We need a small electric radio-controlled helicopter with one main rotor, for hobby pilots who've outgrown a beginner's machine. Model dealers will sell it and its spares, about 3,000 machines a year. It's a mid-priced product: cost matters, but buyers expect a rotor head that survives a season. They do their own repairs with small hand drivers, so single parts must come off and go back on. We're a small model-making firm. Tooling has to pay for itself at that volume, and everything is put together by hand at the bench.

Keep the main rotor under 650 mm across. With the main blades folded but still attached, it should go in a case 700 mm long and 250 mm high inside. I'd like 470 g ready to fly. It has to use the 11.1 V, 1.5 Ah pack that dealers already stock (90 x 30 x 22 mm), hover on about 80 W and fly for about eight minutes. It also has to take ordinary 8 g servos (22.5 x 11.5 mm case, screw holes 28 mm apart) and a six-channel receiver.

People will fly it within sight, in dry weather and light wind, from hard ground. It should sit steadily in a hover for someone who's still learning, and the nose shouldn't swing when they add power. If the motor cuts out in the air, the pilot must still be able to bring it down under control, steering included.

The designer's answer:

**1. What the brief asks of the rotor**

I choose a 582 mm rotor at 2,200 rpm (230 rad/s). It sweeps 0.266 m². At my weight estimate of 540 g (5.3 N), the ideal lifting power is 5.3 x √(5.3 / (2 x 1.225 x 0.266)) = 15 W. Real inflow, blade drag and the tail bring that to about 44 W, or 68 W from the battery at 65% efficiency. A full 650 mm rotor would save under 2 W of lifting power and need a longer boom and belt.

Each blade weighs about 18 g with its centre 178 mm out, so it pulls 0.018 x 0.178 x 230² = 170 N. That load sizes the head.

**2. Landing with a dead motor**

A fixed-pitch rotor controlled by its speed is simpler, but its blades can't be flattened to keep it turning in a descent. So blade pitch is variable. The swashplate moves 4 mm each way. Levers of 17 and 8 mm turn that into 1.9 mm at an 11 mm grip arm, or about 10° each way.

A roller clutch in the main gear lets the mast run on when the motor stops. The tail's pulley is pinned to the mast, above the clutch, so steering survives too.

**3. Driving the tail**

- A separate tail motor would do away with the belt, but with fixed blades it must change speed to change its push. It answers late when the pilot adds power, and it gives no steering once its own supply is cut.
- A shaft needs two pairs of bevel gears, which suffer in a tail strike.
- A belt is light and cheap, so it wins.

Pulleys of 38 and 10 teeth turn the tail at 8,360 rpm. The front pulley is about 24 mm across and the boom's bore is 7 mm, so two rollers bring the strands together before they enter. The belt makes a quarter twist inside.

At the rated 0.4 N m the tail must push 0.4 / 0.38 = 1.05 N. Its 160 mm rotor does that at a lift coefficient below 0.4, which leaves room for a burst of power. A rate gyro corrects the tail servo. The two rotor discs clear each other by 380 - 291 - 80 = 9 mm in plan.

**4. Steadying the hover**

Three-axis electronics would remove many small parts, but a learner would have to tune them. I use a 300 mm flybar on a seesaw below the blades. Mixing levers add its tilt to the swashplate's. A washout block slides on the mast, so collective moves don't twist the flybar.

A blade at 10° tries to flatten itself with about 0.01 N m. That is 0.9 N at its grip arm and 0.4 N in each long rod. Each of the three servos gives 0.06 / 0.012 = 5 N continuously.

**5. Holding 170 N on a 3 mm shaft**

Each grip turns on two 3 x 6 x 2.5 bearings, and a thrust bearing takes the pull. The M2 end screw sees 170 / 2.07 = 82 MPa. The shaft floats in two O-rings in the hub.

Hub, grips, seesaw and levers are 6061-T6, for stiffness and accurate bearing seats. Blades are spruce, with a brass bar behind the nose that moves their balance forward. They fold on their bolts and rest in a foam holder on the boom.

**6. Motor and gear**

A 28 mm, 200 W outrunner of 3,800 rpm/V drives 10 teeth into 140, module 0.5. It runs at 30,800 rpm, 73% of its no-load speed at 11.1 V. The rated 0.4 N m at the mast is 92 W. Slots under the motor set the mesh.

An M2 set screw holds the pinion, since a bonded one would have to be changed with the motor. At a peak of 0.55 N m on the mast it must hold 0.55 / 14 / 0.0016 = 25 N at the shaft. Tightened to 0.1 N m it presses with about 0.1 / (0.2 x 0.002) = 250 N, and a friction of 0.15 on both sides of the shaft holds 75 N. The screw's hub hangs under the gear, so the motor needs 15 mm of shaft. It ends 3 mm above the battery, which the side frames keep from rising.

**7. One frame that locates everything**

The mast bearings, motor, servos and boom must line up, so one PA6-GF30 moulding holds them all. Plates and spacers would avoid a mould but add assembly and alignment at every joint. Two identical side frames carry the struts and battery tray. Each cross member sits in a recess, so its screws needn't locate it.

An M2 x 4 set screw in each strut's foot holds the skid, so a bent one slides out. The foot's 1.5 mm wall has too little thread for it, so a boss gives it 4 mm.

**8. A thin rod to the tail**

The tail pushrod is 1.4 mm stainless wire, 320 mm between balls. Unsupported, it buckles at π²EI/L² = 3.5 N, below the 4 N or so that it carries. Two closed eyes cut the longest span to 135.5 mm and raise that to 19.6 N, above the servo's stall force of 0.13 / 0.0075 = 17 N.

The bellcrank's ball pushes the pitch slider 4.4 mm off its axis. The sleeve is 7.35 mm long, so it jams only above a friction of 7.35 / (2 x 4.4) = 0.8.

**Making it at 3,000 a year**

- Frame, struts, links, gear, pulleys and tail blades are injection moulded; I expect the volume to repay their tools. Slides core the cross holes.
- Head and tail metalwork is turned and milled from bar and plate. Each piece is too few for forging dies, and bearing seats need finishing anyway.
- Mast and shafts are cut soft, hardened and ground.
- Canopy halves are vacuum formed in 0.4 mm PETG, shaped to lift off a raised tool.
- Bearings, clutch, belt, ball studs, screws and all electrics but the gyro are bought.

**Putting it together, and taking it apart**

1. Fit bearings, swashplate guide and servos to the main frame.
2. Build the boom with its tail case open on the left; pin and clamp it in the frame.
3. Draw the belt through, lay it over both pulleys, then fit the front rollers, gear and mast.
4. Fit the tail's roller and close the tail, slide its case back until the belt is taut, and clamp it.
5. Put the motor in, fix the pinion on its shaft from below, and set it against the gear over a 0.1 mm paper strip.
6. Add side frames, landing gear and tray, then the tail controls and tail rotor.
7. Fit swashplate, washout and head, and snap on the links.
8. Fit the electrics. Three ties hold the gyro's lead and those of the three swashplate servos along the deck's edges, clear of gear and pulley.
9. Fit battery, canopy, blades and holder.

The canopy pulls off forwards. Blades and grips come off with small drivers, and ball links unsnap by hand. The pinion comes off before the gear. A new belt means driving out the pulley's pin, drawing the mast and opening the tail, which is the price of an endless belt inside a tube. The 1 mm pin is pressed into a 0.95 mm hole in the pulley's acetal hub, so it stays put without a bond and a punch drives it out.

**Check against the brief**

- Rotor under 650 mm: met, 582 mm.
- Case 700 mm long: met, 153 + 380 + 80 = 613 mm even with a tail blade pointing aft.
- Case 250 mm high: met, about 229 mm with the flybar fully tilted and its paddles fully twisted.
- 470 g: missed. I estimate 540 g with the blade holder; the metal head and tail are part of the cause. Plastic ones would be lighter but might not last the season, so I ask the buyer: is 540 g acceptable, given that the 68 W hover is worked out at that weight?
- 80 W hover: to be tested; worked out at 68 W.
- Eight minutes: to be tested. 80 W for eight minutes takes 10.7 of the pack's 16.7 Wh.
- Stocked pack, servos and receiver: met. The 22 mm high pack has 22.5 mm between tray and side frames, the servo windows are 22.8 x 11.8 mm with holes 28 mm apart, and the deck takes a 32 x 22 mm receiver with six sockets.
- Steady hover, light wind, steady nose, power-off landing and a head that lasts a season: to be tested.
- Hand repair: missed. Most parts unscrew or unsnap, skids and pinion among them, but many bearings are bonded, and so are the canopy's two rods and the pins of the belt rollers and washout, so those are changed together with their neighbours. The belt is the slow job. The bearings must stay put without a bond. Those of the swashplate, pitch ring, mixing levers and washout arms need a further lip or ring to hold them. The others are trapped already, but need closer seats than the 0.02 mm of play left for the bond, and not so close that they pinch the balls. The rods and pins need tight holes, as the pulley's pin has. All of this has to be worked out, and may add a little weight. This isn't in the model below yet, and it can't be released until it is.
- Dry weather: met; bearing shields are the only seals.
- Hard ground: not shown. Standing, the fin clears it by only about 4 mm and the tail blades by 9 mm, so long grass is out. How far the nylon struts give on landing has to be worked out before release; if it lets the fin strike, they must be stiffer or taller.
- Mid price and payback of the tooling: not costed. Parts, bench time and moulds must be priced before any tool is ordered.

Another weak spot is sway. The mast gives 0.26 mm/N at the blades and the frame perhaps 0.16. With about 0.09 kg up there, a machine held by its frame sways at about 1,550 rpm, which the rotor passes on its way up. A 4 mm mast would only move that to about 2,040 rpm, closer to working speed. I keep 3 mm and ask for balanced blades, but this stays open: the frame's give must be measured and the run-up tested, and the frame softened if the sway lies nearer to working speed. Full tail pitch is 29° each way by geometry, and flexing will take some of it.

design.py (build123d, millimetres) builds the pieces and their assembly, and ends with product, the parts list, where each made piece names the folder of its shop programs. Its other words: bodies: what moves as one, the first standing still; joins: how the copies of a body hold; joints: a tree, each at 0 in the pose drawn; loops: pins that close a linkage; couples: gears, screws, belts and cables; cables: drawn only; order: each copy with the way it comes from, and how far; show: about six seconds of the product at work; yearly: how many are made in a year; spec: the ratings, loads, sizes and flows of such a product; drives: what moves each axis; balances: it walks, flies, swims or balances; tolerances: datums, sizes and fits that matter, by piece. Part 1 of 3:

FILE: design.py
"""The mast is the z axis, the tail points to +x, and the left side is -y."""
import math
from functools import cache

from build123d import *


UP = (Align.CENTER, Align.CENTER, Align.MIN)
DOWN = (Align.CENTER, Align.CENTER, Align.MAX)
SUB = Mode.SUBTRACT
draft, lead_in = 0.6, 0.4  # degrees, on moulded walls; chamfer at a socket's mouth

# ---- Standard parts ----
mast_bearing = (3, 7, 3)  # 683: bore, outside, width
grip_bearing = (3, 6, 2.5)  # MR63
pivot_bearing = (2, 5, 2.5)  # MR52
pivot_flange = (6.2, 0.6)  # of the MF52, which has the same rings: diameter, thickness
thrust_bearing, thrust_race_t = (3, 6, 2.8), 0.8  # F3-6M
swash_bearing = (12, 18, 4)  # 6701
raceway = 0.2  # its depth, in every ball bearing
clutch = (6, 10, 8)
uniball_d, uniball_w, race_d, race_w = 7, 5, 10, 3.5  # spherical bearing on the mast
shim_t, washer_t, bond = 0.3, 0.5, 0.02  # bond: play of a seat for retaining compound
end_play = 0.15  # of seesaw and tail grips, so that their screws don't clamp through the balls
grip_seat_d, pivot_seat_d = grip_bearing[1] + bond, pivot_bearing[1] + bond
pivot_boss = (3.4, shim_t + pivot_flange[1])  # carries a lever's inner ring: diameter, height
flat_l, flat_depth = 2.6, 0.2  # flats on shafts, for M2 set screws
ball_d, stud_reach, stud_thread = 4, 3.5, 2.3  # link ball, its height above the seat, its M2 thread
long_stud_thread, horn_t, stud_hole = 3.6, 2.3, 2.1  # in plastic the stud goes through, into a thin nut
m2_clear, m16_clear = 2.2, 1.7
frame_pilot, frame_clear, frame_boss_d, frame_pilot_depth = 1.7, 2.5, 4.4, 9  # for 2.2 mm tapping screws
small_pilot, small_clear, small_boss_d = 1.3, 2, 3.6  # for 1.7 mm tapping screws
servo_l, servo_w, servo_depth, servo_pitch, servo_tab = 22.5, 11.5, 16, 28, 2  # 8 g micro servo
horn_z, horn_r, tail_horn_r = 9.5, 12, 7.5
servo_middle = (servo_l - servo_w) / 2  # from the output shaft
servo_holes = (servo_middle - servo_pitch / 2, servo_middle + servo_pitch / 2)
motor_d, motor_h, motor_shaft, motor_holes = 28, 25, 3.175, 16  # outrunner, two M3 holes
battery_size, esc_size, receiver_size = (90, 30, 22), (38, 22, 7), (32, 22, 10)
pad_size, pad_radius = (17, 20, 1), 1.5  # foam tape
esc_x, power_plug, balance_plug = -78, (13, 14, 7.5), (12.4, 4.2, 7.6)

# ---- Main drive ----
module, gear_teeth, pinion_teeth, pinion_shift, backlash = 0.5, 140, 10, 0.4, 0.1
gear_z, gear_face, gear_hub_d, gear_hub_z = 73, 4, 14, 70
gear_rim_r, gear_web = module * gear_teeth / 2 - 3, 1.8
motor_x = -module * (gear_teeth + pinion_teeth) / 2
pinion_z, pinion_l, pinion_bore, pinion_tip_d = 72, 6, motor_shaft + 0.03, 6.25  # its tips are shortened
pinion_hub = (8.2, 4)  # under the gear, for the set screw: diameter, length
mast_d, mast_z0, mast_z1, mast_hole_d = 3, 65, 177, 1.6
gear_bolt_z, pulley_pin_z, hub_bolt_z = 67.6, 91.7, 173.5
pulley_pin, front_hub_top = (1, 8), 93.1  # a thin pin, since the mast bends between its bearings
mast_holes = [(gear_bolt_z, mast_hole_d), (pulley_pin_z, pulley_pin[0] + 0.05), (hub_bolt_z, mast_hole_d)]
lower_bearing_z, upper_bearing_z = 79.5, 121
belt_pitch, belt_w, belt_t, pitch_line = 2.032, 2.5, 0.6, 0.254
groove_w, groove_depth, groove_flank = 0.84, 0.69, 20  # MXL pulley groove, ISO 5294: at its bottom
front_teeth, tail_teeth, belt_teeth = 38, 10, 400
front_pulley_r, tail_pulley_r = (n * belt_pitch / math.tau - pitch_line for n in (front_teeth, tail_teeth))
pulley_w, flange_t, front_hub_d, tail_pulley_hub_d, pulley_pin_hole = 3.6, 0.8, 8, 3.6, pulley_pin[0] - 0.05
roller_d, roller_l, roller_x, roller_off, roller_pin = 6, 9.4, 30, 5.7, (2, 14)
sleeve_z = 65.5
sleeve_profile = [(1.51, 0), (2.7, 0), (3, 0.3), (3, 12.6), (4.2, 12.6), (4.2, 13.6), (2.1, 13.6), (2.1, 14), (1.51, 14)]
gear_ring_profile = [(3.3, 0), (4.7, 0), (5, 0.3), (5, 4.4), (3.3, 4.4), (3.015, 4.1), (3.015, 0.3)]
collar_profile = [(1.515, 0), (2.1, 0), (2.1, 0.4), (4, 0.4), (4, 4.1), (3.7, 4.4), (1.8, 4.4), (1.515, 4.1)]
collar_screw_z = 2.4

# ---- Frame and landing gear ----
frame_half, web_t, side_t = 12, 2, 2.4
spigot_d, recess_d, recess_depth, side_boss_d = 4.3, 4.4, 0.5, 6.4  # every cross member sits in a recess of each side frame
boss_half = frame_half + recess_depth
deck_z, deck_t, deck_x0, deck_x1, bay_x, deck_half = 80, 2.4, -90, 44, 58, frame_half - 0.4
motor_seat_z, motor_seat_low, motor_seat_d, pinion_hole_d = 82.8, 79.8, 22, 8
motor_slot, roller_hole = (4.3, 3.3), roller_pin[0] + 0.05  # the motor slides to set the mesh
tower_d, tower_bore, tower_foot_bore, tower_z, mast_seat_d = 9.4, 5.6, 5, 93.6, mast_bearing[1] - 0.04
ledge_z, platform_z = deck_z + deck_t + roller_l + 0.4, 121.5
boom_z, boom_d, boom_wall, boom_x0, boom_x1 = 88, 8, 0.5, 44, 359
pulley_pin_at = pulley_pin_z - boom_z + pulley_w / 2
socket_d, socket_bore, socket_x0, socket_x1, slit_x, slit_w = 11.6, boom_d + 0.05, 42, 81, 63, 1
boom_screw, boom_lug = (74, 80.6), (3.4, 6.4)  # its boss reaches so far to the left and right
boom_pin_x, boom_pin_z, boom_pin_hole, boom_pin_bore = 50, 99, 2.25, 4.6  # a screw from above goes through the boom's wall
# The main frame, from the side
web_outline = [(-54, 81), (-53, 75), (-49.5, 75), (-49, 81), (40, 81), (40, 50), (44, 46), (54, 46), (57, 50), (59, 68), (60, 76), (60, 99), (44, 99),
               (44, 121), (28, 121), (26, 125), (21, 126), (19, 127), (-14, 127), (-20, 121), (-20, 98), (-22.5, 94), (-22.5, 81.5), (-54, 81.5)]
# Ribs across the web tie both ends of the mast tower to the deck and to the bulkhead
rib_half, rib_t, front_rib_x, front_rib_z, brow_z = 10, 1.7, -20, 103, 121.6  # above front_rib_z the front servo's horn leaves room on the left only
post_x0, post_x1, post_z, post_wall = 38.8, 46, 100, 1.4  # a closed post, which keeps the top rib from swinging
shelf_under = [(-15.5, ledge_z - 0.2), (-6.6, ledge_z - 0.2), (-4.6, tower_z), (4.6, tower_z), (6.6, ledge_z), (socket_x0 + 0.5, ledge_z)]
shelf_over = [(socket_x0 + 0.5, ledge_z + 2), (7.5, ledge_z + 2), (6, tower_z + 2), (-5.4, tower_z + 2), (-5.8, ledge_z + 1.5), (-15.5, ledge_z + 1.5)]
pulley_window = [(-15.5, 82), (socket_x0 + 0.5, 82), *[(x, z + 0.3) for x, z in reversed(shelf_under)]]
side_screws = [(-51.5, 76), (57, 94), (58, 82)]
guide_screws = [(11, 124.3), (17, 124.3)]
canopy_rod_at, chin_rod_at, canopy_rod_d, canopy_rod_l, chin_rod_l = (25.5, 123), (-53, 38.6), 2, 52, 62
# Servos: output shaft (x, z), seat (y), the way the shaft points (y), the way the case runs (x, z)
servos = {"front": ((-10.75, 115.5), 1, 1, (0, -1)), "left": ((28, 100.25), -4.2, -1, (-1, 0)),
          "right": ((28, 113.5), 4.2, 1, (-1, 0)), "tail": ((48.5, 68.75), 6.8, 1, (0, -1))}
skid_d, skid_wall, skid_y, skid_x0, skid_x1, skid_tip, skid_rise, skid_bend_r = 3.5, 0.5, 45, -63, 73, 13, 24, 15
foot_d, foot_l, strut_x, strut_w, strut_sweep, strut_screw_z = 6.6, 12, (-22, 46), 7, -0.2, 39.5
skid_screw_l, skid_boss = 4, (4.6, 5.8)  # set screw, and its boss on the foot: diameter, reach from the skid's axis
skid_z = foot_d / 2
strut_line = [(0, 34.8), (14, 34.6), (27, 31.5), (36, 22), (42, 11), (44.2, 6)]  # half of the bow's middle line (y, z)
strut_t, strut_edge_t = 3.2, 2.4
aerial_at, aerial_d, aerial_wall, aerial_x0, aerial_x1 = (39.4, 22.5), 3, 0.6, -70, 129
strut_screws = [(x + strut_sweep * (strut_screw_z - skid_z), strut_screw_z) for x in strut_x]
spacer_at, tray_screws = (-8, 41), [(-43, 38.1), (-92, 38.1)]
frame_screws = [*side_screws, *strut_screws, *tray_screws, spacer_at]
tray_z, tray_t, tray_x0, tray_x1, tray_w, rail_z, rail_x = 41.4, 1.6, -127.4, -40.5, 26, 35.6, -95.5  # it ends clear of the motor screws
battery_x, strap_x, strap_w, strap_t = -80, -78, 12, 0.8  # the battery brings the centre of mass to the mast
battery_top = tray_z + tray_t + battery_size[2]
tie_x, tie_w, tie_t, tie_room = (19, -14.2, -56.3), 2.5, 0.8, 3.2  # cable ties round the deck, with room for the leads along both its edges
side_outline = [(rail_x, rail_z), (-36, rail_z), (-35, 36.5), (-24, 36.5), (-23.5, 65.5), (-11.5, 65.5), (-11.5, 38), (33, 38), (34.5, 36.5), (44, 36.5),
                (61, 69), (61, 92), (58.5, 99.5), (43, 99.5), (43, 77), (38, 70.5), (-40, 70.5), (-48, 79), (-54, 79), (-54, 74), (-45, 65.5),
                (-31.5, 65.5), (-31.5, 44), (-33.8, tray_z), (rail_x, tray_z)]
side_windows = [[(-7.5, 59.5), (14, 59.5), (14, 65.5), (-7.5, 65.5)], [(22, 59.5), (41, 59.5), (41, 65.5), (22, 65.5)],
                [(-7.5, 44.5), (12, 44.5), (19, 56), (-7.5, 56)], [(15.5, 44.5), (39, 44.5), (44, 56), (22.5, 56)]]
servo_hole_d = 9.2  # the tail servo's output passes the side frame
guide_x, guide_t, guide_top, guide_slot_z, guide_slot_w, guide_w = 23, 2.2, 149, (127.3, 148), 3.4, 7.4  # its slot, closed at both ends
guide_low, guide_gusset_y = 126.2, -1.9

canopy_rows = [(-153, 1.6, 51.5, 53.5, 55.5), (-151.5, 4.4, 49.2, 53.5, 58.2), (-148, 7.6, 46.8, 53.5, 61.4), (-142, 11.4, 44, 54, 65.6),
               (-132, 16, 40.2, 54.5, 73), (-118, 21, 36.4, 56, 84.4), (-104, 24.6, 33.4, 58, 93.4), (-88, 27.6, 31, 61, 102),
               (-72, 29.8, 29.4, 64, 109.6), (-56, 31, 28.6, 68, 116.4), (-45, 31, 29, 72, 121.6), (-38, 31, 31, 75, 126.8),
               (-32, 30.6, 35, 79, 133), (-24, 30.2, 42, 84, 139.5), (-12, 29.4, 53, 91, 146), (2, 28, 64, 99, 150),
               (18, 26, 74, 105, 152), (32, 23.8, 81, 110, 152), (46, 21.4, 86, 113, 152)]
canopy_wall, canopy_top, canopy_end, canopy_full = 0.4, 131, 44, (3.2, 2.5)
canopy_edge = [(canopy_end, 110), (27, 105.5), (0, 94), (-24, 80), (-32, 71), (-44, 48), (-49, 38), (-56, 27)]
tape_w, tape_t, tape_x = 8, 0.2, -144  # behind the seam, from this x to the rear
grommet_d, grommet_hole, grommet_y, chin_notch = 7, 4.8, 23.2, (10, 2.5)

# ---- Swashplate and washout ----
swash_z, swash_ball_r, inner_ball_r, arm_w = 143.5, 20, 11, 4.4
arm_angles, guide_pin_z, guide_pin_l, bush_l = (180, 300, 60), -5.6, 12, 8.4
guide_arm_top, guide_face, guide_thread, bush_play = guide_pin_z + 2.3, 15, 3.6, 2.2
# The rings' sections (r, z)
outer_profile = [(8.3, -9.4), (10.5, -9.4), (10.5, -7.2), (15.2, -7.2), (16.8, -5), (16.8, 2.3), (14, 2.3), (14, -2.5), (12.8, -3.5),
                 (9.3, -3.5), (9.01, -3.8), (9.01, -7.5), (8.3, -7.5)]
inner_profile = [(4.3, -7.5), (5.7, -7.5), (5.99, -7.2), (5.99, -3.5), (6.7, -3.5), (6.7, -2.5), (8.5, -2.5), (8.5, 2.1), (8.1, 2.5),
                 (5.3, 2.5), (5.01, 2.2), (5.01, -race_w / 2), (4.3, -race_w / 2)]
bush_profile = [(1.015, 0), (1.6, 0), (1.6, bush_l), (1.015, bush_l)]
washout_z, washout_size, washout_pivot, washout_pin_r, washout_pin = 160, (8.4, 12.4, 6), 3.6, 2.8, (1, 16)
pivot_screw_l, pivot_hub_d, pivot_hub_l, pivot_hole = 7, 4.4, 6.8, 2.02  # shoulder screw and the hubs that turn on it
washout_arm_x = washout_size[0] / 2 + shim_t
washout_link_hub = (washout_arm_x - pivot_screw_l / 2, washout_z - swash_z)
lever_t, lever_boss_d, lever_end_d = 2.5, 7, 4.4

# ---- Rotor head ----
hub_z, seesaw_z, blade_z, hub_top, button_thread, pin_depth = 168, 182, 197, 206, 5.4, 3.2
column_af, column_top, drum_af, flybar_slot, damper_bore, damper_depth, spindle_hole = 7.8, 189, 12, (3, 6), 5.7, 1.5, 3.6
hub_profile = [(1.8, hub_z), (3.9, hub_z), (4.2, hub_z + 0.3), (4.2, 190), (7, 192.5), (7, 201.5), (6, 202.5), (2.6, 202.5), (2.6, hub_top),
               (0, hub_top), (0, 179.4), (1.505, 178.5), (1.505, hub_z + 0.3)]
button_profile = [(1.1, 0), (7.5, 0), (7.5, 0.8), (4, 2.4), (2.1, 2.4), (2.1, 1), (1.1, 1)]
seesaw_h, seesaw_l, seesaw_window, lever_pivot, lever_boss_y = 6.8, 36, (10.9, 8.6), 6, 8.9
seesaw_bore, seesaw_screw_l = 3.1, 3.5  # clear of the inner rings; the shoulder screws
seesaw_half = (column_af - end_play) / 2 + seesaw_screw_l - pivot_flange[1]
seesaw_outline = [(-18, -3.4), (-14.5, -3.4), (-13, -2.3), (-8.4, -2.3), (-8.4, -lever_boss_y), (-3.6, -lever_boss_y), (-3.6, -seesaw_half),
                  (3.6, -seesaw_half), (8.4, -2.3), (13, -2.3), (14.5, -3.4), (18, -3.4)]  # one side; the other is the same, turned
lever_short, lever_long, grip_arm, lever_thread = 8, 17, 11, 5
flybar_d, flybar_l, flybar_thread, cage_r, cage_hub_l, weight_r, cage_thread = 2, 198, 10, 17.5, 4.5, 60, 4.9
cage_x = seesaw_l / 2 + shim_t
flybar_flats = [s * (cage_x + cage_hub_l / 2) for s in (1, -1)]
weight_profile = [(1.015, 0), (2.4, 0), (3, 1), (3, 5), (2.4, 6), (1.015, 6)]
washout_short, washout_long = inner_ball_r - washout_pivot, cage_r + washout_pivot
cage_bar_profile = [(0, -cage_x), (1.6, -cage_x), (1.6, -11.5), (1.3, -6), (1.3, -1.52), (1.3, 1.52, ball_d / 2), (1.3, 6), (1.6, 11.5), (1.6, cage_x),
                    (0, cage_x)]
paddle_r, paddle_l, paddle_chord, paddle_t, paddle_hole = 90, 60, 28, 4.2, 10.4
# Grips, measured outward from the inner end: fork, blade bolt, slot, height over the flats, pitch arm
grip_r = lever_boss_y + shim_t
fork_slot, root_t, fork_bore = 6.2, 6.1, 6.1  # the bearings go in through the fork, and the blade's root fills it
main_grip = dict(fork=20.3, bolt=28.8, slot=fork_slot, flats=9.2, arm=grip_arm)
outer_bearing_at = 11.5
thrust_at = outer_bearing_at + grip_bearing[2] + shim_t
main_grip_profile = [(3.2, 0), (13.4, 0), (13.4, lever_t), (5, lever_t), (5, 32.4), (3.6, 33.8, 1.4), (fork_bore / 2, 33.8), (fork_bore / 2, thrust_at + 1.2),
                     (grip_seat_d / 2, thrust_at + 1), (grip_seat_d / 2, outer_bearing_at), (2.5, outer_bearing_at), (2.5, 2.5), (grip_seat_d / 2, 2.5),
                     (grip_seat_d / 2, 0.2)]
spindle_d, spindle_l, spindle_thread = 3, 2 * (grip_r + thrust_at + thrust_bearing[2]), 5.9
blade_bolt_l, blade_bolt_shank = 12, 8
grip_spacer_profile = [(1.515, 0), (2.75, 0), (2.75, 1.6), (2, 2.4), (2, 3.1), (1.515, 3.1)]
blade_l, blade_chord, blade_lead, blade_t, blade_root_r, blade_pad = 253, 32, 9.5, 4.2, 5.5, 12
blade_heel, blade_hole, blade_root_t = 8, 3.55, 3.5  # wood behind the bolt, the seat of its bush, and wood between the root plates
root_plate_size, root_plate_x = (18.4, 10.4, (root_t - blade_root_t) / 2), 1.6
blade_bush_profile = [(1.015, 0), (1.75, 0), (1.75, root_t - 0.1), (1.015, root_t - 0.1)]
# A brass bar, let into the underside behind the nose, brings the blade's centre of mass to a third of the chord
nose_weight, nose_weight_at, nose_groove_w = (150, 2.4, 2.2), (162, blade_lead - 4.5, -0.7), 2.5
link_ring_d, link_t, link_socket, link_mouth, link_l, link_shank_d, link_grip, link_thread = 6, 2, 4.02, 3.7, 10.5, 3.4, 4, 5.2
wire_d, wire_thread = 1.4, 5
holder_x, holder_t, holder_slot, holder_slit_z = 202, 8, (40, 4.2), 99
holder_side = [(27, 158, 13), (27.5, 135, 25), (22.5, 117, 35), (25, 96, 35), (24, 79, 6)]  # half of its outline: y, z, corner radius

# ---- Tail ----
tail_x, tail_z, tail_y = 380, boom_z + 1, 26
case_x, case_af, case_screws_x, case_screw_off, case_slit = 328, 10, 354.5, 6.2, 0.8
case_profile = [(4.3, 0), (4.6, 0), (4.9, 0.3), (4.9, 18), (9.5, 22), (9.5, 31.5), (9, 32), (4.015, 32), (4.015, 0.3)]
plate_t, plate_disc_r, post_x, tail_roller_x, tail_pin_hole = 2.5, 9.5, 11, -9.5, roller_pin[0] + 0.03
post_profile = [(1.1, 0), (2, 0), (2, case_af), (1.1, case_af)]
tail_shaft_d, tail_shaft_y0, tail_shaft_y1 = 1.98, -7.8, 29.5
tail_key_d, tail_key_y = 0.8, (-2.8, 0, 2.8)  # the pulley is moulded through three cross holes
tail_grip_r, tail_thrust_at, tail_hub_thread, tail_hub_bore = 3.5, 3.5, 5.9, 2
tail_shoulder, tail_stub = tail_grip_r - end_play, tail_grip_r + tail_thrust_at + thrust_bearing[2]
tail_hub_half = [(3.2, 2.2), (1.9, 3.2), (1.9, tail_shoulder), (1.5, tail_shoulder), (1.5, tail_stub - 0.2), (1.3, tail_stub), (0, tail_stub)]
tail_hub_profile = [(r, -z) for r, z in reversed(tail_hub_half)] + tail_hub_half
tail_grip = dict(fork=9.3, bolt=13.5, slot=fork_slot, flats=8.4, arm=7.5)
tail_grip_profile = [(3.2, 0), (9.9, 0), (9.9, lever_t), (4.5, lever_t), (4.5, 16.5), (3.7, 17.3, 0.8), (fork_bore / 2, 17.3),
                     (fork_bore / 2, tail_thrust_at + 1.2), (grip_seat_d / 2, tail_thrust_at + 1), (grip_seat_d / 2, tail_thrust_at), (2.1, tail_thrust_at),
                     (2.1, 2.5), (grip_seat_d / 2, 2.5), (grip_seat_d / 2, 0.2)]
tail_blade_l, tail_chords, tail_lead, tail_blade_t, tail_root_r, tail_pad, tail_pad_t = 63, (23, 18), 6, 2.1, 3.6, 5, 3
tail_boss_d = 5.2  # on the blade's root
tail_link_l, yoke_h, yoke_w, yoke_cheek_r, yoke_pin = 7.5, 3.4, 5, 1.9, (1.5, 5)
yoke_bore, yoke_pin_hole, tail_link_hole = 2.97, 1.45, 1.55
ring_w, ring_d, ring_hole, ring_lug = 3.6, 8.2, 5, 5.6
ring_ball_d, ring_ball_r, ring_socket = 2, 4.4, 2.02  # the bellcrank's ball pushes close to the shaft, so that the slider can't cock
slider_profile = [(1.01, -ring_w), (2, -ring_w), (2, -2.5), (1.5, -2.5), (1.5, yoke_h), (1.85, yoke_h), (1.85, yoke_h + 0.35),
                  (1.01, yoke_h + 0.35)]  # its end is rolled over the yoke
slider_throw, crank_throw, tail_pitch_range = 3.7, 18, 29.5  # each way
crank_out, crank_in, crank_seat = 12, 16, -4.5
crank_z = crank_seat - (pivot_screw_l + pivot_hub_l) / 2
ring_stud_reach = -ring_ball_r - crank_z - horn_t
crank_y = tail_y - tail_link_l - yoke_h - ring_w / 2
bracket_size, bracket_at = (4.4, 4.6), case_af / 2 + plate_t - crank_y  # on the right plate, for the bellcrank
fin_t, fin_screws_x, fin_screw_off, clamp_w, clamp_wall = 2, 318, 6.8, 6, 1.6
fin_outline = [(291.5, 88), (296, 98.5), (305, 111), (314, 120.5), (324, 122.5), (342, 122), (342, 119.5), (336, 117), (329, 101), (325.5, 95),
               (326.5, 82), (357, 3.5), (349, 4), (337, 12), (297, 78)]
fin_windows = [[(303.5, 102.5), (316, 117), (331.5, 118), (324.5, 104)], [(296, 87.5), (300.5, 97.5), (310, 98.5), (310, 86.5)],
               [(299.5, 82), (312.5, 60.5), (331.5, 57.5), (323.5, 78), (313, 78), (309, 81.5)], [(315, 56), (327, 36.5), (341, 34), (333.5, 53)],
               [(329.5, 32), (340, 15), (351, 7.8), (342.7, 29.7)]]
rod_guide_x, rod_guide_screw, rod_guide_lug = 184, 8.2, (2, 4)
rod_dip, rod_draw = 0.9, 0.4  # half of the pushrod's sway, at the horn and at the bellcrank
rod_eye_d, rod_eye_wall, rod_eye_t = 3, 1.3, 2  # closed eyes for the tail pushrod, on its guide and on the fin's clamp

# ---- Gyro ----
gyro_x, gyro_size, gyro_wall, board_size, board_z = 37.5, (18, 28, 7.5), 1.2, (15, 25, 1), 2.4
trimmer_at, wire_pads_at, wire_pad_pitch = (-3.5, 8.5), [(-2.4, -9.8), (2.4, -9.8)], 1.27  # pads: from the receiver, to the tail servo

# ---- The parked pose ----
teeter, swash_tilt, collective = 12.8, 9, 1
folds, fold_limit = (-98.4, 101.9), 115  # left, right; a blade meets its grip at the limit
tail_azimuth, tail_pitch, tail_fold = 5, 20, 90  # a tail blade folds so far each way, to its grip


# ======== Shared shapes ========
def turned(profile):
    """A body of revolution about z. Points are (r, z); a third figure is the radius of the arc that ends there."""
    with BuildPart() as body:
        with BuildSketch(Plane.XZ):
            with BuildLine():
                for a, b in zip(profile, profile[1:] + profile[:1]):
                    RadiusArc(a[:2], b[:2], -b[2]) if len(b) > 2 else Line(a[:2], b)
            make_face()
        revolve(axis=Axis.Z)
    return body.part


def shaft_profile(d, start, end):
    return [(0, start), (d / 2 - 0.3, start), (d / 2, start + 0.3), (d / 2, end - 0.3), (d / 2 - 0.3, end), (0, end)]


mast_profile, tail_shaft_profile = shaft_profile(mast_d, 0, mast_z1 - mast_z0), shaft_profile(tail_shaft_d, 0, tail_shaft_y1 - tail_shaft_y0)
spindle_profile = shaft_profile(spindle_d, -spindle_l / 2, spindle_l / 2)


def tube(outside, bore, length):
    with BuildPart() as body:
        Cylinder(outside / 2, length, align=UP)
        Cylinder(bore / 2, length, align=UP, mode=SUB)
    return body.part


def mouth(d):
    """The lead-in of a bore that opens upward at z = 0."""
    with BuildPart() as cone:
        Cone(d / 2, d / 2 + lead_in, lead_in, align=DOWN)
    return cone.part


def rounded(points, radius):
    with BuildSketch() as sketch:
        Polygon(*points, align=None)
        fillet(sketch.vertices(), radius)
    return sketch.sketch


def tapered_bar(a, a_d, b, b_d):
    """Two circles and the tangents between them."""
    a, b = Vector(a), Vector(b)
    lean = math.degrees(math.acos((a_d - b_d) / 2 / (b - a).length))
    left, right = ((b - a).normalized().rotate(Axis.Z, s * lean) for s in (1, -1))
    with BuildSketch() as sketch:
        with BuildLine():
            along = (b - a).normalized()
            ThreePointArc(a + left * a_d / 2, a - along * a_d / 2, a + right * a_d / 2)
            Line(a + right * a_d / 2, b + right * b_d / 2)
            ThreePointArc(b + right * b_d / 2, b + along * b_d / 2, b + left * b_d / 2)
            Line(b + left * b_d / 2, a + left * a_d / 2)
        make_face()
    return sketch.sketch


def half_thickness(u, thickness, edge):
    """A symmetric four-digit NACA section with a blunt trailing edge; u runs from the nose (0) to the tail (1)."""
    naca = 0.2969 * math.sqrt(u) - 0.126 * u - 0.3516 * u**2 + 0.2843 * u**3 - 0.1036 * u**4
    return 5 * (thickness - 0.3 * edge) * naca + u * edge / 2


def aerofoil(chord, lead, thickness, edge):
    steps = [k / 8 for k in range(-8, 9)]
    points = [Vector(lead - t * t * chord, math.copysign(half_thickness(t * t, thickness, edge), t)) for t in steps]
    with BuildSketch() as sketch:
        with BuildLine():
            add(Edge.make_spline(points, parameters=steps))
            Line(points[-1], points[0])
        make_face()
    return sketch.sketch


def side_plane(y):
    """Sketches in (x, z) at this y; its normal is -y."""
    return Plane.XZ.offset(-y)


def at(origin, z_dir=(0, 0, 1), x_dir=None):
    return Location(Plane(origin, x_dir=x_dir, z_dir=z_dir))


def radial(angle, r, z):
    """A place at radius r whose z axis points outward."""
    return Rot(0, 0, angle) * at((r, 0, z), (1, 0, 0), (0, 1, 0))


FLIP = Rot(180, 0, 0)


# ======== Frame and landing gear ========
def servo_place(name):
    (x, z), seat, way, (run_x, run_z) = servos[name]
    return at((x, seat, z), (0, way, 0), (run_x, 0, run_z))


def motor_slots():
    with BuildSketch() as slots:
        with Locations((motor_x, motor_holes / 2), (motor_x, -motor_holes / 2)):
            SlotOverall(*motor_slot)
    return slots.sketch


def post_hollow():
    with BuildPart() as hollow:
        with BuildSketch(Plane.XY.offset(platform_z)):
            with Locations(((post_x0 + post_x1) / 2, 0)):
                RectangleRounded(post_x1 - post_x0 - 2 * post_wall, 2 * (rib_half - post_wall), 0.8)
        extrude(amount=post_z - platform_z, taper=draft)
    return hollow.part


def make_main_frame():
    """One moulding: a web with deck, mast tower, servo bays and boom socket."""
    tower_top = upper_bearing_z + mast_bearing[2]
    with BuildPart() as frame:
        with BuildSketch(Plane.XZ):
            Polygon(*web_outline, align=None)
            Polygon(*pulley_window, align=None, mode=SUB)
        extrude(amount=web_t / 2, both=True)
        # Deck, bulkhead and the shelf over the boom; deck and shelf run into the side frames' bosses
        with BuildSketch(Plane.XZ):
            Polygon((deck_x0, deck_z), (bay_x, deck_z), (bay_x, deck_z + 1.6), (deck_x1, deck_z + 1.6), (deck_x1, post_z - 2), (bay_x - 1.6, post_z - 2),
                    (bay_x - 1.6, side_screws[1][1]), (bay_x, side_screws[1][1]), (bay_x, post_z), (socket_x0, post_z),
                    (socket_x0, deck_z + deck_t), (deck_x0, deck_z + deck_t), align=None)
        extrude(amount=deck_half, both=True, taper=draft)
        # Front rib and the shelf at the tower's foot; the top rib, which is the gyro's platform, and the post under it
        with BuildSketch(Plane.XZ):
            Polygon((front_rib_x, deck_z + 1), (front_rib_x + rib_t, deck_z + 1), (front_rib_x + rib_t, shelf_under[0][1]), *shelf_under[1:], *shelf_over[:-1],
                    (front_rib_x + rib_t, shelf_over[-1][1]), (front_rib_x + rib_t, front_rib_z), (front_rib_x, front_rib_z), align=None)
            Polygon((3, platform_z), (3, platform_z - 2), (post_x0, platform_z - 2), (post_x0, ledge_z + 1), (post_x0 + post_wall, ledge_z + 1),
                    (post_x0 + post_wall, post_z - 2), (socket_x0 + 1, post_z - 2), (post_x1, post_z - 1), (post_x1, platform_z), align=None)
        extrude(amount=rib_half, both=True, taper=draft)
        with BuildSketch(Plane.XZ):  # over the front servo
            Polygon((front_rib_x, front_rib_z - 1), (front_rib_x + rib_t, front_rib_z - 1), (front_rib_x + rib_t, brow_z), (1, brow_z), (3.5, platform_z - 1),
                    (5.5, platform_z - 1), (3, brow_z + rib_t), (front_rib_x + 1.5, brow_z + rib_t), (front_rib_x, brow_z), align=None)
        extrude(amount=rib_half, taper=draft)
        # Mast tower, lower bearing seat and boom socket
        with Locations((0, 0, tower_z)):
            Cylinder(tower_d / 2, tower_top - tower_z, align=UP)
        with Locations((0, 0, lower_bearing_z)):
            Cylinder(tower_d / 2 + 0.5, mast_bearing[2] + 1.5, align=UP)
        with Locations((motor_x, 0, motor_seat_low)):
            Cylinder(motor_seat_d / 2, motor_seat_z - motor_seat_low, align=UP)
        with BuildSketch(Plane.YZ.offset(socket_x0 + 1)):
            with Locations((0, boom_z)):
                Circle(socket_d / 2)
        extrude(amount=socket_x1 - socket_x0 - 1)
        with BuildSketch(Plane.XZ):
            add(rounded([(slit_x + 2, 84), (boom_screw[0] - 3, 78), (socket_x1 - 2, 78), (socket_x1 - 2, 84)], 1))
        extrude(amount=2.2, both=True)
        for reach in (boom_lug[0], -boom_lug[1]):
            with BuildSketch(Plane.XZ):
                with Locations(boom_screw):
                    Circle(frame_boss_d / 2 + 0.2)
            extrude(amount=reach, taper=draft)
        with Locations((boom_pin_x, 0, boom_z)):
            Box(frame_boss_d + 0.2, frame_boss_d + 0.2, boom_pin_z - boom_z, align=UP)
        # Bosses for the side frames and the canopy rod
        with BuildSketch(Plane.XZ):
            with Locations(*side_screws):
                Circle(frame_boss_d / 2 + 0.2)
        extrude(amount=boss_half, both=True, taper=1)
        with BuildSketch(Plane.XZ):
            with Locations(canopy_rod_at):
                Circle(2.3)
        extrude(amount=6, both=True, taper=draft)
        with BuildSketch(Plane.XZ):
            with Locations(*guide_screws):
                Circle(small_boss_d / 2)
        extrude(amount=-3)
        # Servo bays: a window, and two bosses with their pilot holes
        for name, (_, seat, way, _) in servos.items():
            place = servo_place(name)
            middle = Plane(place).offset(-seat * way)
            with BuildSketch(middle):
                with Locations(*[(x, 0) for x in servo_holes]):
                    Circle(small_boss_d / 2 + 0.1)
            extrude(amount=seat * way, taper=draft)
            with BuildSketch(middle):
                with Locations(*[(x, 0) for x in servo_holes]):
                    Circle(small_boss_d / 2 + 0.1)
            extrude(amount=min(seat * way - 5, -1.5), taper=draft)
            with Locations(place * Pos(servo_middle, 0, -seat * way)):
                Box(servo_l + 0.3, servo_w + 0.3, web_t + 0.2, mode=SUB)
            with Locations(*[place * Pos(x, 0, 0) for x in servo_holes]):
                Cylinder(small_pilot / 2, 8.5, align=DOWN, mode=SUB)
        add(post_hollow(), mode=SUB)
        # Bearing seats and the mast's way
        with Locations((0, 0, upper_bearing_z), (0, 0, lower_bearing_z)):
            Cylinder(mast_seat_d / 2, mast_bearing[2], align=UP, mode=SUB)
        with Locations(Pos(0, 0, tower_top), Pos(0, 0, lower_bearing_z) * FLIP):
            add(mouth(mast_seat_d), mode=SUB)
        with Locations((0, 0, tower_top)):
            Cylinder(tower_d / 2, 4, align=UP, mode=SUB)
        with Locations((0, 0, tower_z)):
            Cone(tower_foot_bore / 2, tower_bore / 2, upper_bearing_z - tower_z, align=UP, mode=SUB)
        with Locations((0, 0, lower_bearing_z)):
            Cylinder(tower_bore / 2, 6, align=UP, mode=SUB)
        # Motor seat, roller pins
        with Locations((motor_x, 0, motor_seat_z)):
            Hole(pinion_hole_d / 2, 4)
        with BuildSketch(Plane.XY.offset(motor_seat_z)):
            add(motor_slots())
        extrude(amount=-4, mode=SUB)
        with Locations((roller_x, roller_off, deck_z), (roller_x, -roller_off, deck_z)):
            Cylinder(roller_hole / 2, ledge_z + 2.1 - deck_z, align=UP, mode=SUB)
        # Boom bore, the screw that pins the boom, and the clamping slit
        with Locations(at((socket_x1, 0, boom_z), (1, 0, 0))):
            Cylinder(socket_bore / 2, socket_x1 - socket_x0 + 0.1, align=DOWN, mode=SUB)
            add(mouth(socket_bore), mode=SUB)
        with Locations((boom_pin_x, 0, boom_pin_z)):
            Cylinder(frame_pilot / 2, boom_pin_z - boom_z, align=DOWN, mode=SUB)
            Cylinder(boom_pin_bore / 2, 2, align=UP, mode=SUB)
        with Locations((slit_x, 0, boom_z)):
            Box(socket_x1 - slit_x, slit_w, 12, align=(Align.MIN, Align.CENTER, Align.MAX), mode=SUB)
        # Screw holes
        for y, depth, d, spots in ((-boss_half, -frame_pilot_depth, frame_pilot, side_screws), (boss_half, frame_pilot_depth, frame_pilot, side_screws),
                                   (-4, -8, small_pilot, guide_screws), (-7, -14, canopy_rod_d + 0.05, [canopy_rod_at]),
                                   (0, 4, frame_clear, [boom_screw]), (0, -7, frame_pilot, [boom_screw])):
            with BuildSketch(side_plane(y)):
                with Locations(*spots):
                    Circle(d / 2)
            extrude(amount=depth, mode=SUB)
    return frame.part


def make_side_frame():
    """One moulding for both sides, so both faces have the recesses: the cross members sit in the inner ones, the screws' heads in the outer."""
    with BuildPart() as side:
        with BuildSketch(Plane.XZ):
            add(rounded(side_outline, 0.8))
            for window in side_windows:
                add(rounded(window, 1.2), mode=SUB)
            with Locations(*frame_screws):
                Circle(side_boss_d / 2)
                Circle(frame_clear / 2, mode=SUB)
            with Locations(chin_rod_at):
                Circle(canopy_rod_d / 2 + 0.025, mode=SUB)
            with Locations(servos["tail"][0]):
                Circle(servo_hole_d / 2, mode=SUB)
        extrude(amount=side_t / 2, both=True)
        with Locations(*[at((x, s * side_t / 2, z), (0, s, 0)) for x, z in frame_screws for s in (1, -1)]):
            Cone(recess_d / 2, recess_d / 2 + 0.3, recess_depth, align=DOWN, mode=SUB)
    return side.part


def make_frame_spacer():
    """Square, so that it can be held while its screws go in."""
    with BuildPart() as spacer:
        with BuildSketch():
            Rectangle(frame_boss_d + 0.3, frame_boss_d + 0.3)
        extrude(amount=frame_half, both=True, taper=draft)
        Cylinder(spigot_d / 2, 2 * boss_half)
        with Locations(Pos(0, 0, boss_half), FLIP * Pos(0, 0, boss_half)):
            Cylinder(frame_pilot / 2, frame_pilot_depth, align=DOWN, mode=SUB)
    return spacer.part


def make_battery_tray():
    with BuildPart() as tray:
        with BuildSketch(Plane.XY.offset(tray_z)):
            with Locations(((tray_x0 + tray_x1) / 2, 0)):
                RectangleRounded(tray_x1 - tray_x0, tray_w, 9)
            with Locations((-57, 0), (strap_x, 0), (-108, 0)):
                with GridLocations(0, 11, 1, 2):
                    RectangleRounded(16, 7, 2, mode=SUB)
        extrude(amount=tray_t)
        with BuildSketch(Plane.XY.offset(tray_z + tray_t)):  # stops the battery
            with Locations((tray_x0 + 1.6, 0)):
                SlotOverall(13, 1.6, rotation=90)
        extrude(amount=5, taper=1)
        with BuildSketch(Plane.XY.offset(tray_z)):
            with Locations(*[(x, 0) for x, _ in tray_screws]):
                Rectangle(4.5, 2 * frame_half)
        extrude(amount=-5.6, taper=draft)
        for s in (1, -1):
            with Locations(*[at((x, s * boss_half, z), (0, s, 0)) for x, z in tray_screws]):
                Cylinder(spigot_d / 2, 2 * recess_depth, align=DOWN)
                Cylinder(frame_pilot / 2, frame_pilot_depth, align=DOWN, mode=SUB)
    return tray.part


def bow_outline(x, thickness):
    """The strut's bow at one station across its width; it leans forward as it rises."""
    middle = Edge.make_spline([Vector(0, -y, z) for y, z in strut_line[:0:-1]] + [Vector(0, y, z) for y, z in strut_line])
    edges = []
    for s in (1, -1):
        points = [middle @ (k / 16) + (middle % (k / 16)).cross(Vector(s * thickness / 2, 0, 0)) for k in range(17)]
        edges.append(Edge.make_spline([Vector(x + strut_sweep * (p.Z - skid_z), p.Y, p.Z) for p in points], parameters=list(range(17))))
    return Face(Wire([edges[0], Edge.make_line(edges[0] @ 1, edges[1] @ 1), edges[1], Edge.make_line(edges[1] @ 0, edges[0] @ 0)]))


def make_strut():
    top_x, eye_x = (strut_sweep * (z - skid_z) for z in (strut_screw_z, aerial_at[1]))
    feet, eyes = [(skid_y, skid_z), (-skid_y, skid_z)], [aerial_at, (-aerial_at[0], aerial_at[1])]
    skid_bosses = [at((0, s * skid_y, skid_z), (0, s, 0)) for s in (1, -1)]
    with BuildPart() as strut:
        loft([bow_outline(-strut_w / 2, strut_edge_t), bow_outline(0, strut_t), bow_outline(strut_w / 2, strut_edge_t)], ruled=True)
        with BuildSketch(Plane.YZ):
            with Locations(*feet):
                Circle(foot_d / 2)
        extrude(amount=foot_l / 2, both=True, taper=draft)
        with Locations(*skid_bosses):
            Cylinder(skid_boss[0] / 2, skid_boss[1], align=UP)
        with BuildSketch(Plane.YZ.offset(eye_x)):
            with Locations(*eyes):
                Circle(aerial_d / 2 + 1.1)
        extrude(amount=2, both=True)
        with BuildSketch(Plane.XZ):  # bridge between the side frames
            with Locations((top_x, strut_screw_z)):
                Circle(frame_boss_d / 2)
                Rectangle(2.4, strut_screw_z - strut_line[0][1], align=(Align.CENTER, Align.MAX))
        extrude(amount=frame_half, both=True)
        with BuildSketch(Plane.YZ):
            with Locations(*feet):
                Circle(skid_d / 2 + 0.05)
            with Locations(*eyes):
                Circle(aerial_d / 2 - 0.05)
        extrude(amount=foot_l, both=True, mode=SUB)
        chamfer(strut.edges().filter_by(GeomType.CIRCLE).filter_by(lambda e: e.radius < skid_d / 2 + 0.1 and e.arc_center.Z < foot_d), lead_in)
        with Locations(*skid_bosses):  # for the skids' set screws
            Cylinder(1, skid_boss[1] + 1, align=UP, mode=SUB)
        with Locations(*[at((top_x, s * boss_half, strut_screw_z), (0, s, 0)) for s in (1, -1)]):
            Cylinder(spigot_d / 2, recess_depth, align=DOWN)
            Cylinder(frame_pilot / 2, frame_pilot_depth, align=DOWN, mode=SUB)
    return strut.part


def make_skid():
    with BuildPart() as skid:
        with BuildLine(Plane.XZ) as path:
            run = Line((skid_x1, 0), (skid_x0, 0))
            bend = JernArc(run @ 1, run % 1, skid_bend_r, -skid_rise)
            PolarLine(bend @ 1, skid_tip, direction=bend % 1)
        with BuildSketch(Plane.YZ.offset(skid_x1)):
            Circle(skid_d / 2)
            Circle(skid_d / 2 - skid_wall, mode=SUB)
        sweep(path=path.line)
    return skid.part


def make_aerial_tube():
    return tube(aerial_d, aerial_d - 2 * aerial_wall, aerial_x1 - aerial_x0)


def guide_slot():
    with BuildSketch() as slot:
        with Locations((0, sum(guide_slot_z) / 2)):
            SlotOverall(guide_slot_z[1] - guide_slot_z[0], guide_slot_w, rotation=90)
    return slot.sketch


def make_swash_guide():
    foot_z = guide_screws[0][1]
    with BuildPart() as guide:
        with BuildSketch(Plane.YZ.offset(guide_x)):
            add(rounded([(-guide_w / 2 - 0.8, guide_low), (guide_w / 2 + 0.8, guide_low), (guide_w / 2 - 0.5, guide_top), (0.5 - guide_w / 2, guide_top)], 0.8))
            add(guide_slot(), mode=SUB)
        extrude(amount=guide_t / 2, both=True)
        with BuildSketch(side_plane(-web_t / 2)):  # foot, on the left of the web
            Polygon((guide_screws[0][0] - 2.5, foot_z - 2.4), (guide_x - 0.2, foot_z - 2.4), (guide_x - 0.2, foot_z + 2.4),
                    (guide_screws[0][0] - 2.5, foot_z + 2.4), align=None)
            with Locations(*guide_screws):
                Circle(small_clear / 2, mode=SUB)
        extrude(amount=1.8)
        with BuildSketch(side_plane(guide_gusset_y)):  # gusset, beside the slot
            Polygon((20, foot_z - 1), (guide_x - 0.2, foot_z - 1), (guide_x - 0.2, 131), (guide_x - guide_t / 2, 131), (20, foot_z + 2.4), align=None)
        extrude(amount=2)
    return guide.part


def canopy_section(x, half, keel, widest, crown, seam):
    """Half of the section, from the keel to the crown; it meets the seam in a shallow vee, which is the tool's draft."""
    points = []
    for k in range(-7, 8):
        high, full = (crown - widest, canopy_full[1]) if k > 0 else (keel - widest, canopy_full[0])
        c, s = math.cos(k * math.pi / 14), abs(math.sin(k * math.pi / 14))
        reach = (abs(c) ** full + s**full) ** (-1 / full)
        out, rise = c * reach, s * reach
        points.append(Vector(x, half * out, widest + high * rise * (1 - 0.06 * out)))
    ends = [Vector(x, -seam, crown), Vector(x, -seam, keel)] if seam else []
    curve = Edge.make_spline(points, parameters=list(range(15)))
    corners = [points[-1], *ends, points[0]]
    return Wire([curve, *(Edge.make_line(a, b) for a, b in zip(corners, corners[1:]))])


@cache
def canopy_body(wall, skirt=0):
    """The right half of the pod as a solid, wall inside its skin, carried on past the seam by skirt."""
    rows = []
    for k, (x, half, keel, widest, crown) in enumerate(canopy_rows):
        a, b = canopy_rows[max(k - 1, 0)], canopy_rows[min(k + 1, len(canopy_rows) - 1)]
        inset = [wall * math.hypot(1, (b[i] - a[i]) / (b[0] - a[0])) for i in (1, 2, 4)] if k else [wall / 2] * 3
        shift = wall * ((k == 0) + (k == len(canopy_rows) - 1))
        rows.append((x + shift, half - inset[0], keel + inset[1], widest, crown - inset[2]))
    return Solid.make_loft([canopy_section(*row, skirt) for row in rows])


def canopy_opening():
    """All that is trimmed off, seen from the side: the top, the tail end and the belly behind the battery."""
    with BuildSketch() as opening:
        Polygon(*canopy_edge, (canopy_edge[-1][0], 10), (60, 10), (60, 170), (-60, 170), (-60, canopy_top), (canopy_end, canopy_top), align=None)
        fillet(opening.vertices().filter_by(lambda v: -55 < v.X < 40 and v.Y < canopy_top - 5), 12)
    return opening.sketch


@cache
def make_right_canopy():
    with BuildPart() as shell:
        add(canopy_body(0))
        add(canopy_body(canopy_wall, 1), mode=SUB)
        with BuildSketch(side_plane(-2)):
            add(canopy_opening())
            with Locations(canopy_rod_at):
                Circle(grommet_hole / 2)
            with Locations((chin_rod_at[0] + chin_notch[0] / 2, chin_rod_at[1])):  # this notch slides onto the lower rod
                SlotCenterToCenter(*chin_notch)
        extrude(amount=-40, mode=SUB)
    return shell.part


def make_left_canopy():
    with BuildPart() as shell:
        add(mirror(make_right_canopy(), Plane.XZ, mode=Mode.PRIVATE))
    return shell.part


@cache
def seam_tapes():
    """The strips that lap the seam from inside: along the keel, and along the crown."""
    with BuildPart() as tapes:
        add(canopy_body(canopy_wall + bond))
        with Locations((tape_x, 0, 0)):
            Box(200, tape_w, 400, align=(Align.MIN, Align.CENTER, Align.CENTER), mode=Mode.INTERSECT)
        add(canopy_body(canopy_wall + bond + tape_t, 1), mode=SUB)
        with BuildSketch(side_plane(-2)):
            with Locations((-1, -1)):
                add(canopy_opening())
        extrude(amount=-40, mode=SUB)
        mirror(about=Plane.XZ)
    return tapes.solids().sort_by(Axis.Z)


def make_keel_tape():
    return seam_tapes()[0]


def make_crown_tape():
    return seam_tapes()[-1]


def cross_rod(length):
    with BuildPart() as rod:
        Cylinder(canopy_rod_d / 2, length)
        chamfer(rod.edges().filter_by(GeomType.CIRCLE), 0.3)
    return rod.part


def make_canopy_rod():
    return cross_rod(canopy_rod_l)


def make_chin_rod():
    return cross_rod(chin_rod_l)


def make_foam_pad():
    with BuildPart() as pad:
        with BuildSketch():
            RectangleRounded(*pad_size[:2], pad_radius)
        extrude(amount=pad_size[2])
    return pad.part


def holder_slots():
    """Heights at which the two folded blades pass the holder."""
    spans = [spot(p, x=1) - p.position for p in blades]
    return [round(p.position.Z + way.Z / way.X * (holder_x + holder_t / 2 - p.position.X), 1) for p, way in zip(blades, spans)]


def make_blade_holder():
    with BuildPart() as holder:
        with BuildSketch():
            with BuildLine():
                corners = [(-y, z, r) for y, z, r in reversed(holder_side)] + holder_side
                FilletPolyline(*[c[:2] for c in corners], radius=[c[2] for c in corners], close=True)
            make_face()
            with Locations(*[(0, z) for z in holder_slots()]):
                SlotOverall(*holder_slot, mode=SUB)
            with Locations((0, boom_z)):  # keyhole: it is pushed down over the boom
                Circle(boom_d / 2 - 0.3, mode=SUB)
                SlotCenterToCenter(2 * (holder_slit_z - boom_z), boom_d - 2, rotation=90, mode=SUB)
                Polygon((0, -1), (-12, -10), (12, -10), align=None, mode=SUB)
        extrude(amount=holder_t)
    return holder.part


# ======== Main drive ========
def gear_outline(teeth, shift, steps, tip=None):
    """Involute teeth of 20 degrees, the first one on +x; each flank passes through steps + 1 points."""
    r = module * teeth / 2
    base, root, tip = r * math.cos(math.radians(20)), r + module * (shift - 1.25), tip or r + module * (shift + 1)
    involute = lambda radius: math.tan(a := math.acos(min(base / radius, 1))) - a
    half = (module * (math.pi / 2 + 2 * shift * math.tan(math.radians(20))) - backlash / 2) / (2 * r) + involute(r)
    radii = [root + (tip - root) * k / steps for k in range(steps + 1)]
    flanks = [[Vector(radius, 0).rotate(Axis.Z, math.degrees(k * math.tau / teeth + s * (half - involute(radius)))) for radius in radii[::-s]]
              for k in range(teeth) for s in (-1, 1)]
    edges = []
    for flank, following in zip(flanks, flanks[1:] + flanks[:1]):
        edges += [Edge.make_spline(flank) if steps > 1 else Edge.make_line(*flank), Edge.make_line(flank[-1], following[0])]
    return Face(Wire(edges))


def make_main_gear():
    with BuildPart() as gear:
        with BuildSketch():
            add(gear_outline(gear_teeth, -pinion_shift, 1))
            Circle(gear_rim_r, mode=SUB)
        extrude(amount=gear_face / 2, both=True)
        with BuildSketch():
            Circle(gear_rim_r + 0.5)
            with PolarLocations(22.5, 8):
                Circle(6.4, mode=SUB)
            with PolarLocations(12.6, 8, 22.5):
                Circle(2.4, mode=SUB)
        extrude(amount=gear_web / 2, both=True)
        with BuildSketch():
            Circle(gear_hub_d / 2)
        extrude(amount=gear_hub_z + clutch[2] - gear_z - gear_face / 2, taper=1)
        with BuildSketch():
            Circle(gear_hub_d / 2)
        extrude(amount=gear_hub_z - gear_z - gear_face / 2, taper=1)
        Hole(clutch[1] / 2 - 0.04)
    return gear.part


def make_pinion():
    with BuildPart() as pinion:
        with BuildSketch():
            add(gear_outline(pinion_teeth, pinion_shift, 4, pinion_tip_d / 2))
        extrude(amount=pinion_l)
        Cylinder(pinion_hub[0] / 2, pinion_hub[1], align=DOWN)
        Hole(pinion_bore / 2)
        with Locations(radial(180, 0, -pinion_hub[1] / 2)):
            Cylinder(1, pinion_hub[0], align=UP, mode=SUB)
    return pinion.part


def make_mast():
    with BuildPart() as mast:
        add(turned(mast_profile))
        for z, d in mast_holes:
            with Locations(radial(90, 0, z - mast_z0)):
                Hole(d / 2)
    return mast.part


def make_clutch_sleeve():
    with BuildPart() as sleeve:
        add(turned(sleeve_profile))
        with Locations(radial(90, 0, gear_bolt_z - sleeve_z)):
            Hole(m16_clear / 2)
    return sleeve.part


def make_gear_ring():
    with BuildPart() as ring:
        add(turned(gear_ring_profile))
        with Locations(radial(90, 0, gear_bolt_z - sleeve_z)):
            Cylinder(0.8, 5, align=UP, mode=SUB)
            Cylinder(m16_clear / 2, 5, align=DOWN, mode=SUB)
    return ring.part


def make_collar():
    with BuildPart() as collar:
        add(turned(collar_profile))
        with Locations(radial(270, 0, collar_screw_z)):
            Cylinder(1, 5, align=UP, mode=SUB)
    return collar.part


def toothed_rim(radius, teeth):
    top = groove_w / 2 + groove_depth * math.tan(math.radians(groove_flank))
    with BuildSketch() as rim:
        Circle(radius)
        with PolarLocations(radius, teeth):  # MXL grooves
            Polygon((-groove_depth, -groove_w / 2), (0, -top), (0.1, 0), (0, top), (-groove_depth, groove_w / 2), align=None, mode=SUB)
    return rim.sketch


def make_front_pulley():
    with BuildPart() as pulley:
        with BuildSketch():
            add(toothed_rim(front_pulley_r, front_teeth))
            Circle(front_pulley_r - 2.4, mode=SUB)
        extrude(amount=pulley_w)
        Cylinder(front_pulley_r + 1.3, flange_t + 0.4, align=DOWN)
        Cylinder(front_hub_d / 2, pulley_w + flange_t, align=UP)
        with BuildSketch(Plane.XY.offset(pulley_w + flange_t)):
            Circle(front_hub_d / 2)
        extrude(amount=front_hub_top - boom_z - pulley_w / 2 - flange_t, taper=1)
        Hole(mast_d / 2 + 0.02)
        with Locations(radial(90, 0, pulley_pin_at)):
            Hole(pulley_pin_hole / 2)
    return pulley.part


def make_front_flange():
    return tube(2 * front_pulley_r + 2.6, front_hub_d + 0.1, flange_t)


def make_tail_pulley():
    with BuildPart() as pulley:
        with BuildSketch():
            add(toothed_rim(tail_pulley_r, tail_teeth))
        extrude(amount=pulley_w)
        Cylinder(tail_pulley_r + 1, flange_t, align=DOWN)
        with Locations((0, 0, pulley_w / 2)):
            Cylinder(tail_pulley_hub_d / 2, case_af - 2 * pivot_flange[1] - 0.1)
        with Locations((0, 0, pulley_w / 2 + tail_shaft_y0)):
            add(make_tail_shaft(), mode=SUB)
    return pulley.part


def make_tail_flange():
    return tube(2 * tail_pulley_r + 2, tail_pulley_hub_d + 0.1, flange_t)

def make_roller():
    with BuildPart() as roller:
        with BuildSketch():
            Circle(roller_d / 2)
        extrude(amount=roller_l / 2, both=True, taper=1)  # crowned
        Hole(roller_pin[0] / 2 + 0.1)
    return roller.part


# ======== Swashplate and washout ========
def outer_ring_outline():
    face = swash_ball_r - stud_reach
    with BuildSketch() as outline:
        Circle(outer_profile[1][0])
        with Locations(*[Rot(0, 0, a) for a in arm_angles]):
            Rectangle(face, arm_w, align=(Align.MIN, Align.CENTER))
        Rectangle(guide_face, arm_w, align=(Align.MIN, Align.CENTER))
        fillet(outline.vertices().filter_by(lambda v: math.hypot(v.X, v.Y) < guide_face - 1), 1.6)
    return outline.sketch


def make_swash_outer():
    face = swash_ball_r - stud_reach
    with BuildPart() as ring:
        add(turned(outer_profile))
        with BuildSketch():
            add(outer_ring_outline())
        extrude(amount=10, both=True, mode=Mode.INTERSECT)
        with Locations((face - 2, 0, guide_arm_top)):  # the guide pin's arm is the low one
            Box(6, arm_w + 1, 6, align=UP, mode=SUB)
        with Locations(*[radial(a, face, 0) for a in arm_angles]):
            Hole(1, 3)
        with Locations(radial(0, guide_face, guide_pin_z)):
            Hole(0.8, guide_thread)
    return ring.part


def make_swash_inner():
    face = inner_ball_r - stud_reach
    with BuildPart() as ring:
        add(turned(inner_profile))
        Box(2 * face, 2 * face, 20, mode=Mode.INTERSECT)
        with Locations(*[radial(a, face, 0) for a in range(0, 360, 90)]):
            Hole(1, 3.5)
    return ring.part


def make_guide_bush():
    return turned(bush_profile)


def make_washout_block():
    with BuildPart() as block:
        with BuildSketch():
            Rectangle(*washout_size[:2])
            Circle(mast_d / 2 + 0.015, mode=SUB)
            with GridLocations(2 * washout_pin_r, 0, 2, 1):
                Circle(washout_pin[0] / 2 + 0.075, mode=SUB)
        extrude(amount=washout_size[2] / 2, both=True)
        with Locations(*[at((s * (washout_size[0] / 2 + pivot_boss[1]), s * washout_pivot, 0), (s, 0, 0)) for s in (1, -1)]):
            Cylinder(pivot_boss[0] / 2, pivot_boss[1], align=DOWN)
            Hole(1, lever_thread)
    return block.part


def rocker(short, long, short_thread):
    """A flat lever with a bearing seat and a tapped hole at each end."""
    with BuildPart() as lever:
        with BuildSketch() as outline:
            Circle(lever_boss_d / 2)
            with Locations(((long - short) / 2, 0)):
                SlotCenterToCenter(long + short, lever_end_d)
            fillet(outline.vertices().filter_by(lambda v: abs(v.X) < lever_boss_d / 2 and abs(v.Y) > 1), 2)
        extrude(amount=lever_t)
        Hole(pivot_seat_d / 2)
        with Locations((long, 0, 0)):
            Hole(1)
        with Locations((-short, 0, 0)):
            Hole(short_thread / 2)
    return lever.part


def make_washout_arm():
    return rocker(washout_short, washout_long, 1.6)


def make_mixing_lever():
    return rocker(lever_short, lever_long, 2)


# ======== Links ========
def socket():
    """The room for a link ball; the ring springs over the ball and closes behind it."""
    with BuildPart() as room:
        Sphere(link_socket / 2)
        Cylinder(link_mouth / 2, 2 * link_socket)
    return room.part


def make_ball_link():
    with BuildPart() as link:
        Cylinder(link_ring_d / 2, link_t)
        with BuildSketch():
            Polygon((2.4, 0), (link_l, 0), (link_l, link_shank_d / 2), (5.6, link_shank_d / 2), (2.4, 0.9), align=None)
        revolve(axis=Axis.X)
        add(socket(), mode=SUB)
        with Locations(at((link_l, 0, 0), (1, 0, 0))):
            Hole(0.8, link_thread)
    return link.part


def double_link(length):
    with BuildPart() as link:
        with BuildSketch() as outline:
            with Locations((0, 0), (length, 0)):
                Circle(link_ring_d / 2)
            Rectangle(length, 2.4, align=(Align.MIN, Align.CENTER))
            fillet(outline.vertices().filter_by(lambda v: abs(v.Y) > 1), 2)
        extrude(amount=link_t / 2, both=True)
        with Locations((0, 0, 0), (length, 0, 0)):
            add(socket(), mode=SUB)
    return link.part


def make_grip_link():
    return double_link(grip_link_l)


def make_cage_link():
    return double_link(cage_link_l)


def make_washout_link():
    """The hub lies along x, on the arm's shoulder screw; the ring hangs below it."""
    hub_x, drop = washout_link_hub
    with BuildPart() as link:
        with BuildSketch():
            Circle(link_ring_d / 2)
            Polygon((-1.5, 2), (1.5, 2), (hub_x + 2.8, drop - 5), (hub_x + 2.8, drop), (hub_x - 2.8, drop), (-1.5, drop - 7), align=None)
        extrude(amount=link_t / 2, both=True)
        with Locations(at((hub_x, drop, 0), (1, 0, 0))):
            Cylinder(pivot_hub_d / 2, pivot_hub_l)
            Hole(pivot_hole / 2)
        add(socket(), mode=SUB)
    return link.part


def make_tail_link():
    with BuildPart() as link:
        with BuildSketch():
            add(tapered_bar((0, 0), link_ring_d, (tail_link_l, 0), 3.4))
            with Locations((tail_link_l, 0)):
                Circle(tail_link_hole / 2, mode=SUB)
        extrude(amount=link_t / 2, both=True)
        add(socket(), mode=SUB)
    return link.part


def wire_length(centres):
    return round(centres - 2 * (link_l - link_grip), 1)


def pushrod(centres):
    """Wire with an M1.6 thread rolled on each end, for two ball links this far apart."""
    length = wire_length(centres)
    with BuildPart() as rod:
        Cylinder(wire_d / 2, length)
        with Locations(Pos(0, 0, length / 2), FLIP * Pos(0, 0, length / 2)):
            Cylinder(0.8, wire_thread, align=DOWN)
    return rod.part


def make_front_pushrod():
    return pushrod(rod_l["front"])


def make_left_pushrod():
    return pushrod(rod_l["left"])


def make_right_pushrod():
    return pushrod(rod_l["right"])


def make_tail_pushrod():
    return pushrod(rod_l["tail"])


def make_mixing_rod():
    return pushrod(mixing_rod_l)


# ======== Rotor head ========
def make_hub():
    with BuildPart() as hub:
        add(turned(hub_profile))
        for s in (1, -1):
            with Locations(at((0, s * column_af / 2, hub_z - 1), (0, s, 0), (0, 0, 1))):  # flats for the seesaw and the bolt
                Box(column_top - hub_z + 1, 10, 2, align=(Align.MIN, Align.CENTER, Align.MIN), mode=SUB)
            with Locations(at((0, s * drum_af / 2, blade_z), (0, s, 0))):
                Box(20, 20, 2, align=UP, mode=SUB)
                Hole(damper_bore / 2, damper_depth)
        with Locations(radial(90, 0, blade_z)):
            Hole(spindle_hole / 2)
        with BuildSketch(Plane.YZ):
            with Locations((0, seesaw_z)):
                SlotOverall(*flybar_slot[::-1], rotation=90)
        extrude(amount=5, both=True, mode=SUB)
        with Locations(radial(90, 0, seesaw_z)):
            Hole(0.8)
        with Locations(radial(90, 0, hub_bolt_z)):
            Cylinder(0.8, 5, align=UP, mode=SUB)
            Cylinder(m16_clear / 2, 5, align=DOWN, mode=SUB)
        with Locations((0, 0, hub_top)):
            Hole(1, button_thread)
        with Locations((washout_pin_r, 0, hub_z), (-washout_pin_r, 0, hub_z)):
            Cylinder(washout_pin[0] / 2 + 0.025, pin_depth, align=UP, mode=SUB)
    return hub.part


def make_head_button():
    return turned(button_profile)


def make_spindle():
    with BuildPart() as spindle:
        add(turned(spindle_profile))
        with Locations(Pos(0, 0, spindle_l / 2), FLIP * Pos(0, 0, spindle_l / 2)):
            Hole(1, spindle_thread)
    return spindle.part


def make_grip_spacer():
    return turned(grip_spacer_profile)


def grip_arm_outline(profile, arm):
    return tapered_bar((0, 0), 2 * profile[3][0], (arm, 0), lever_end_d)
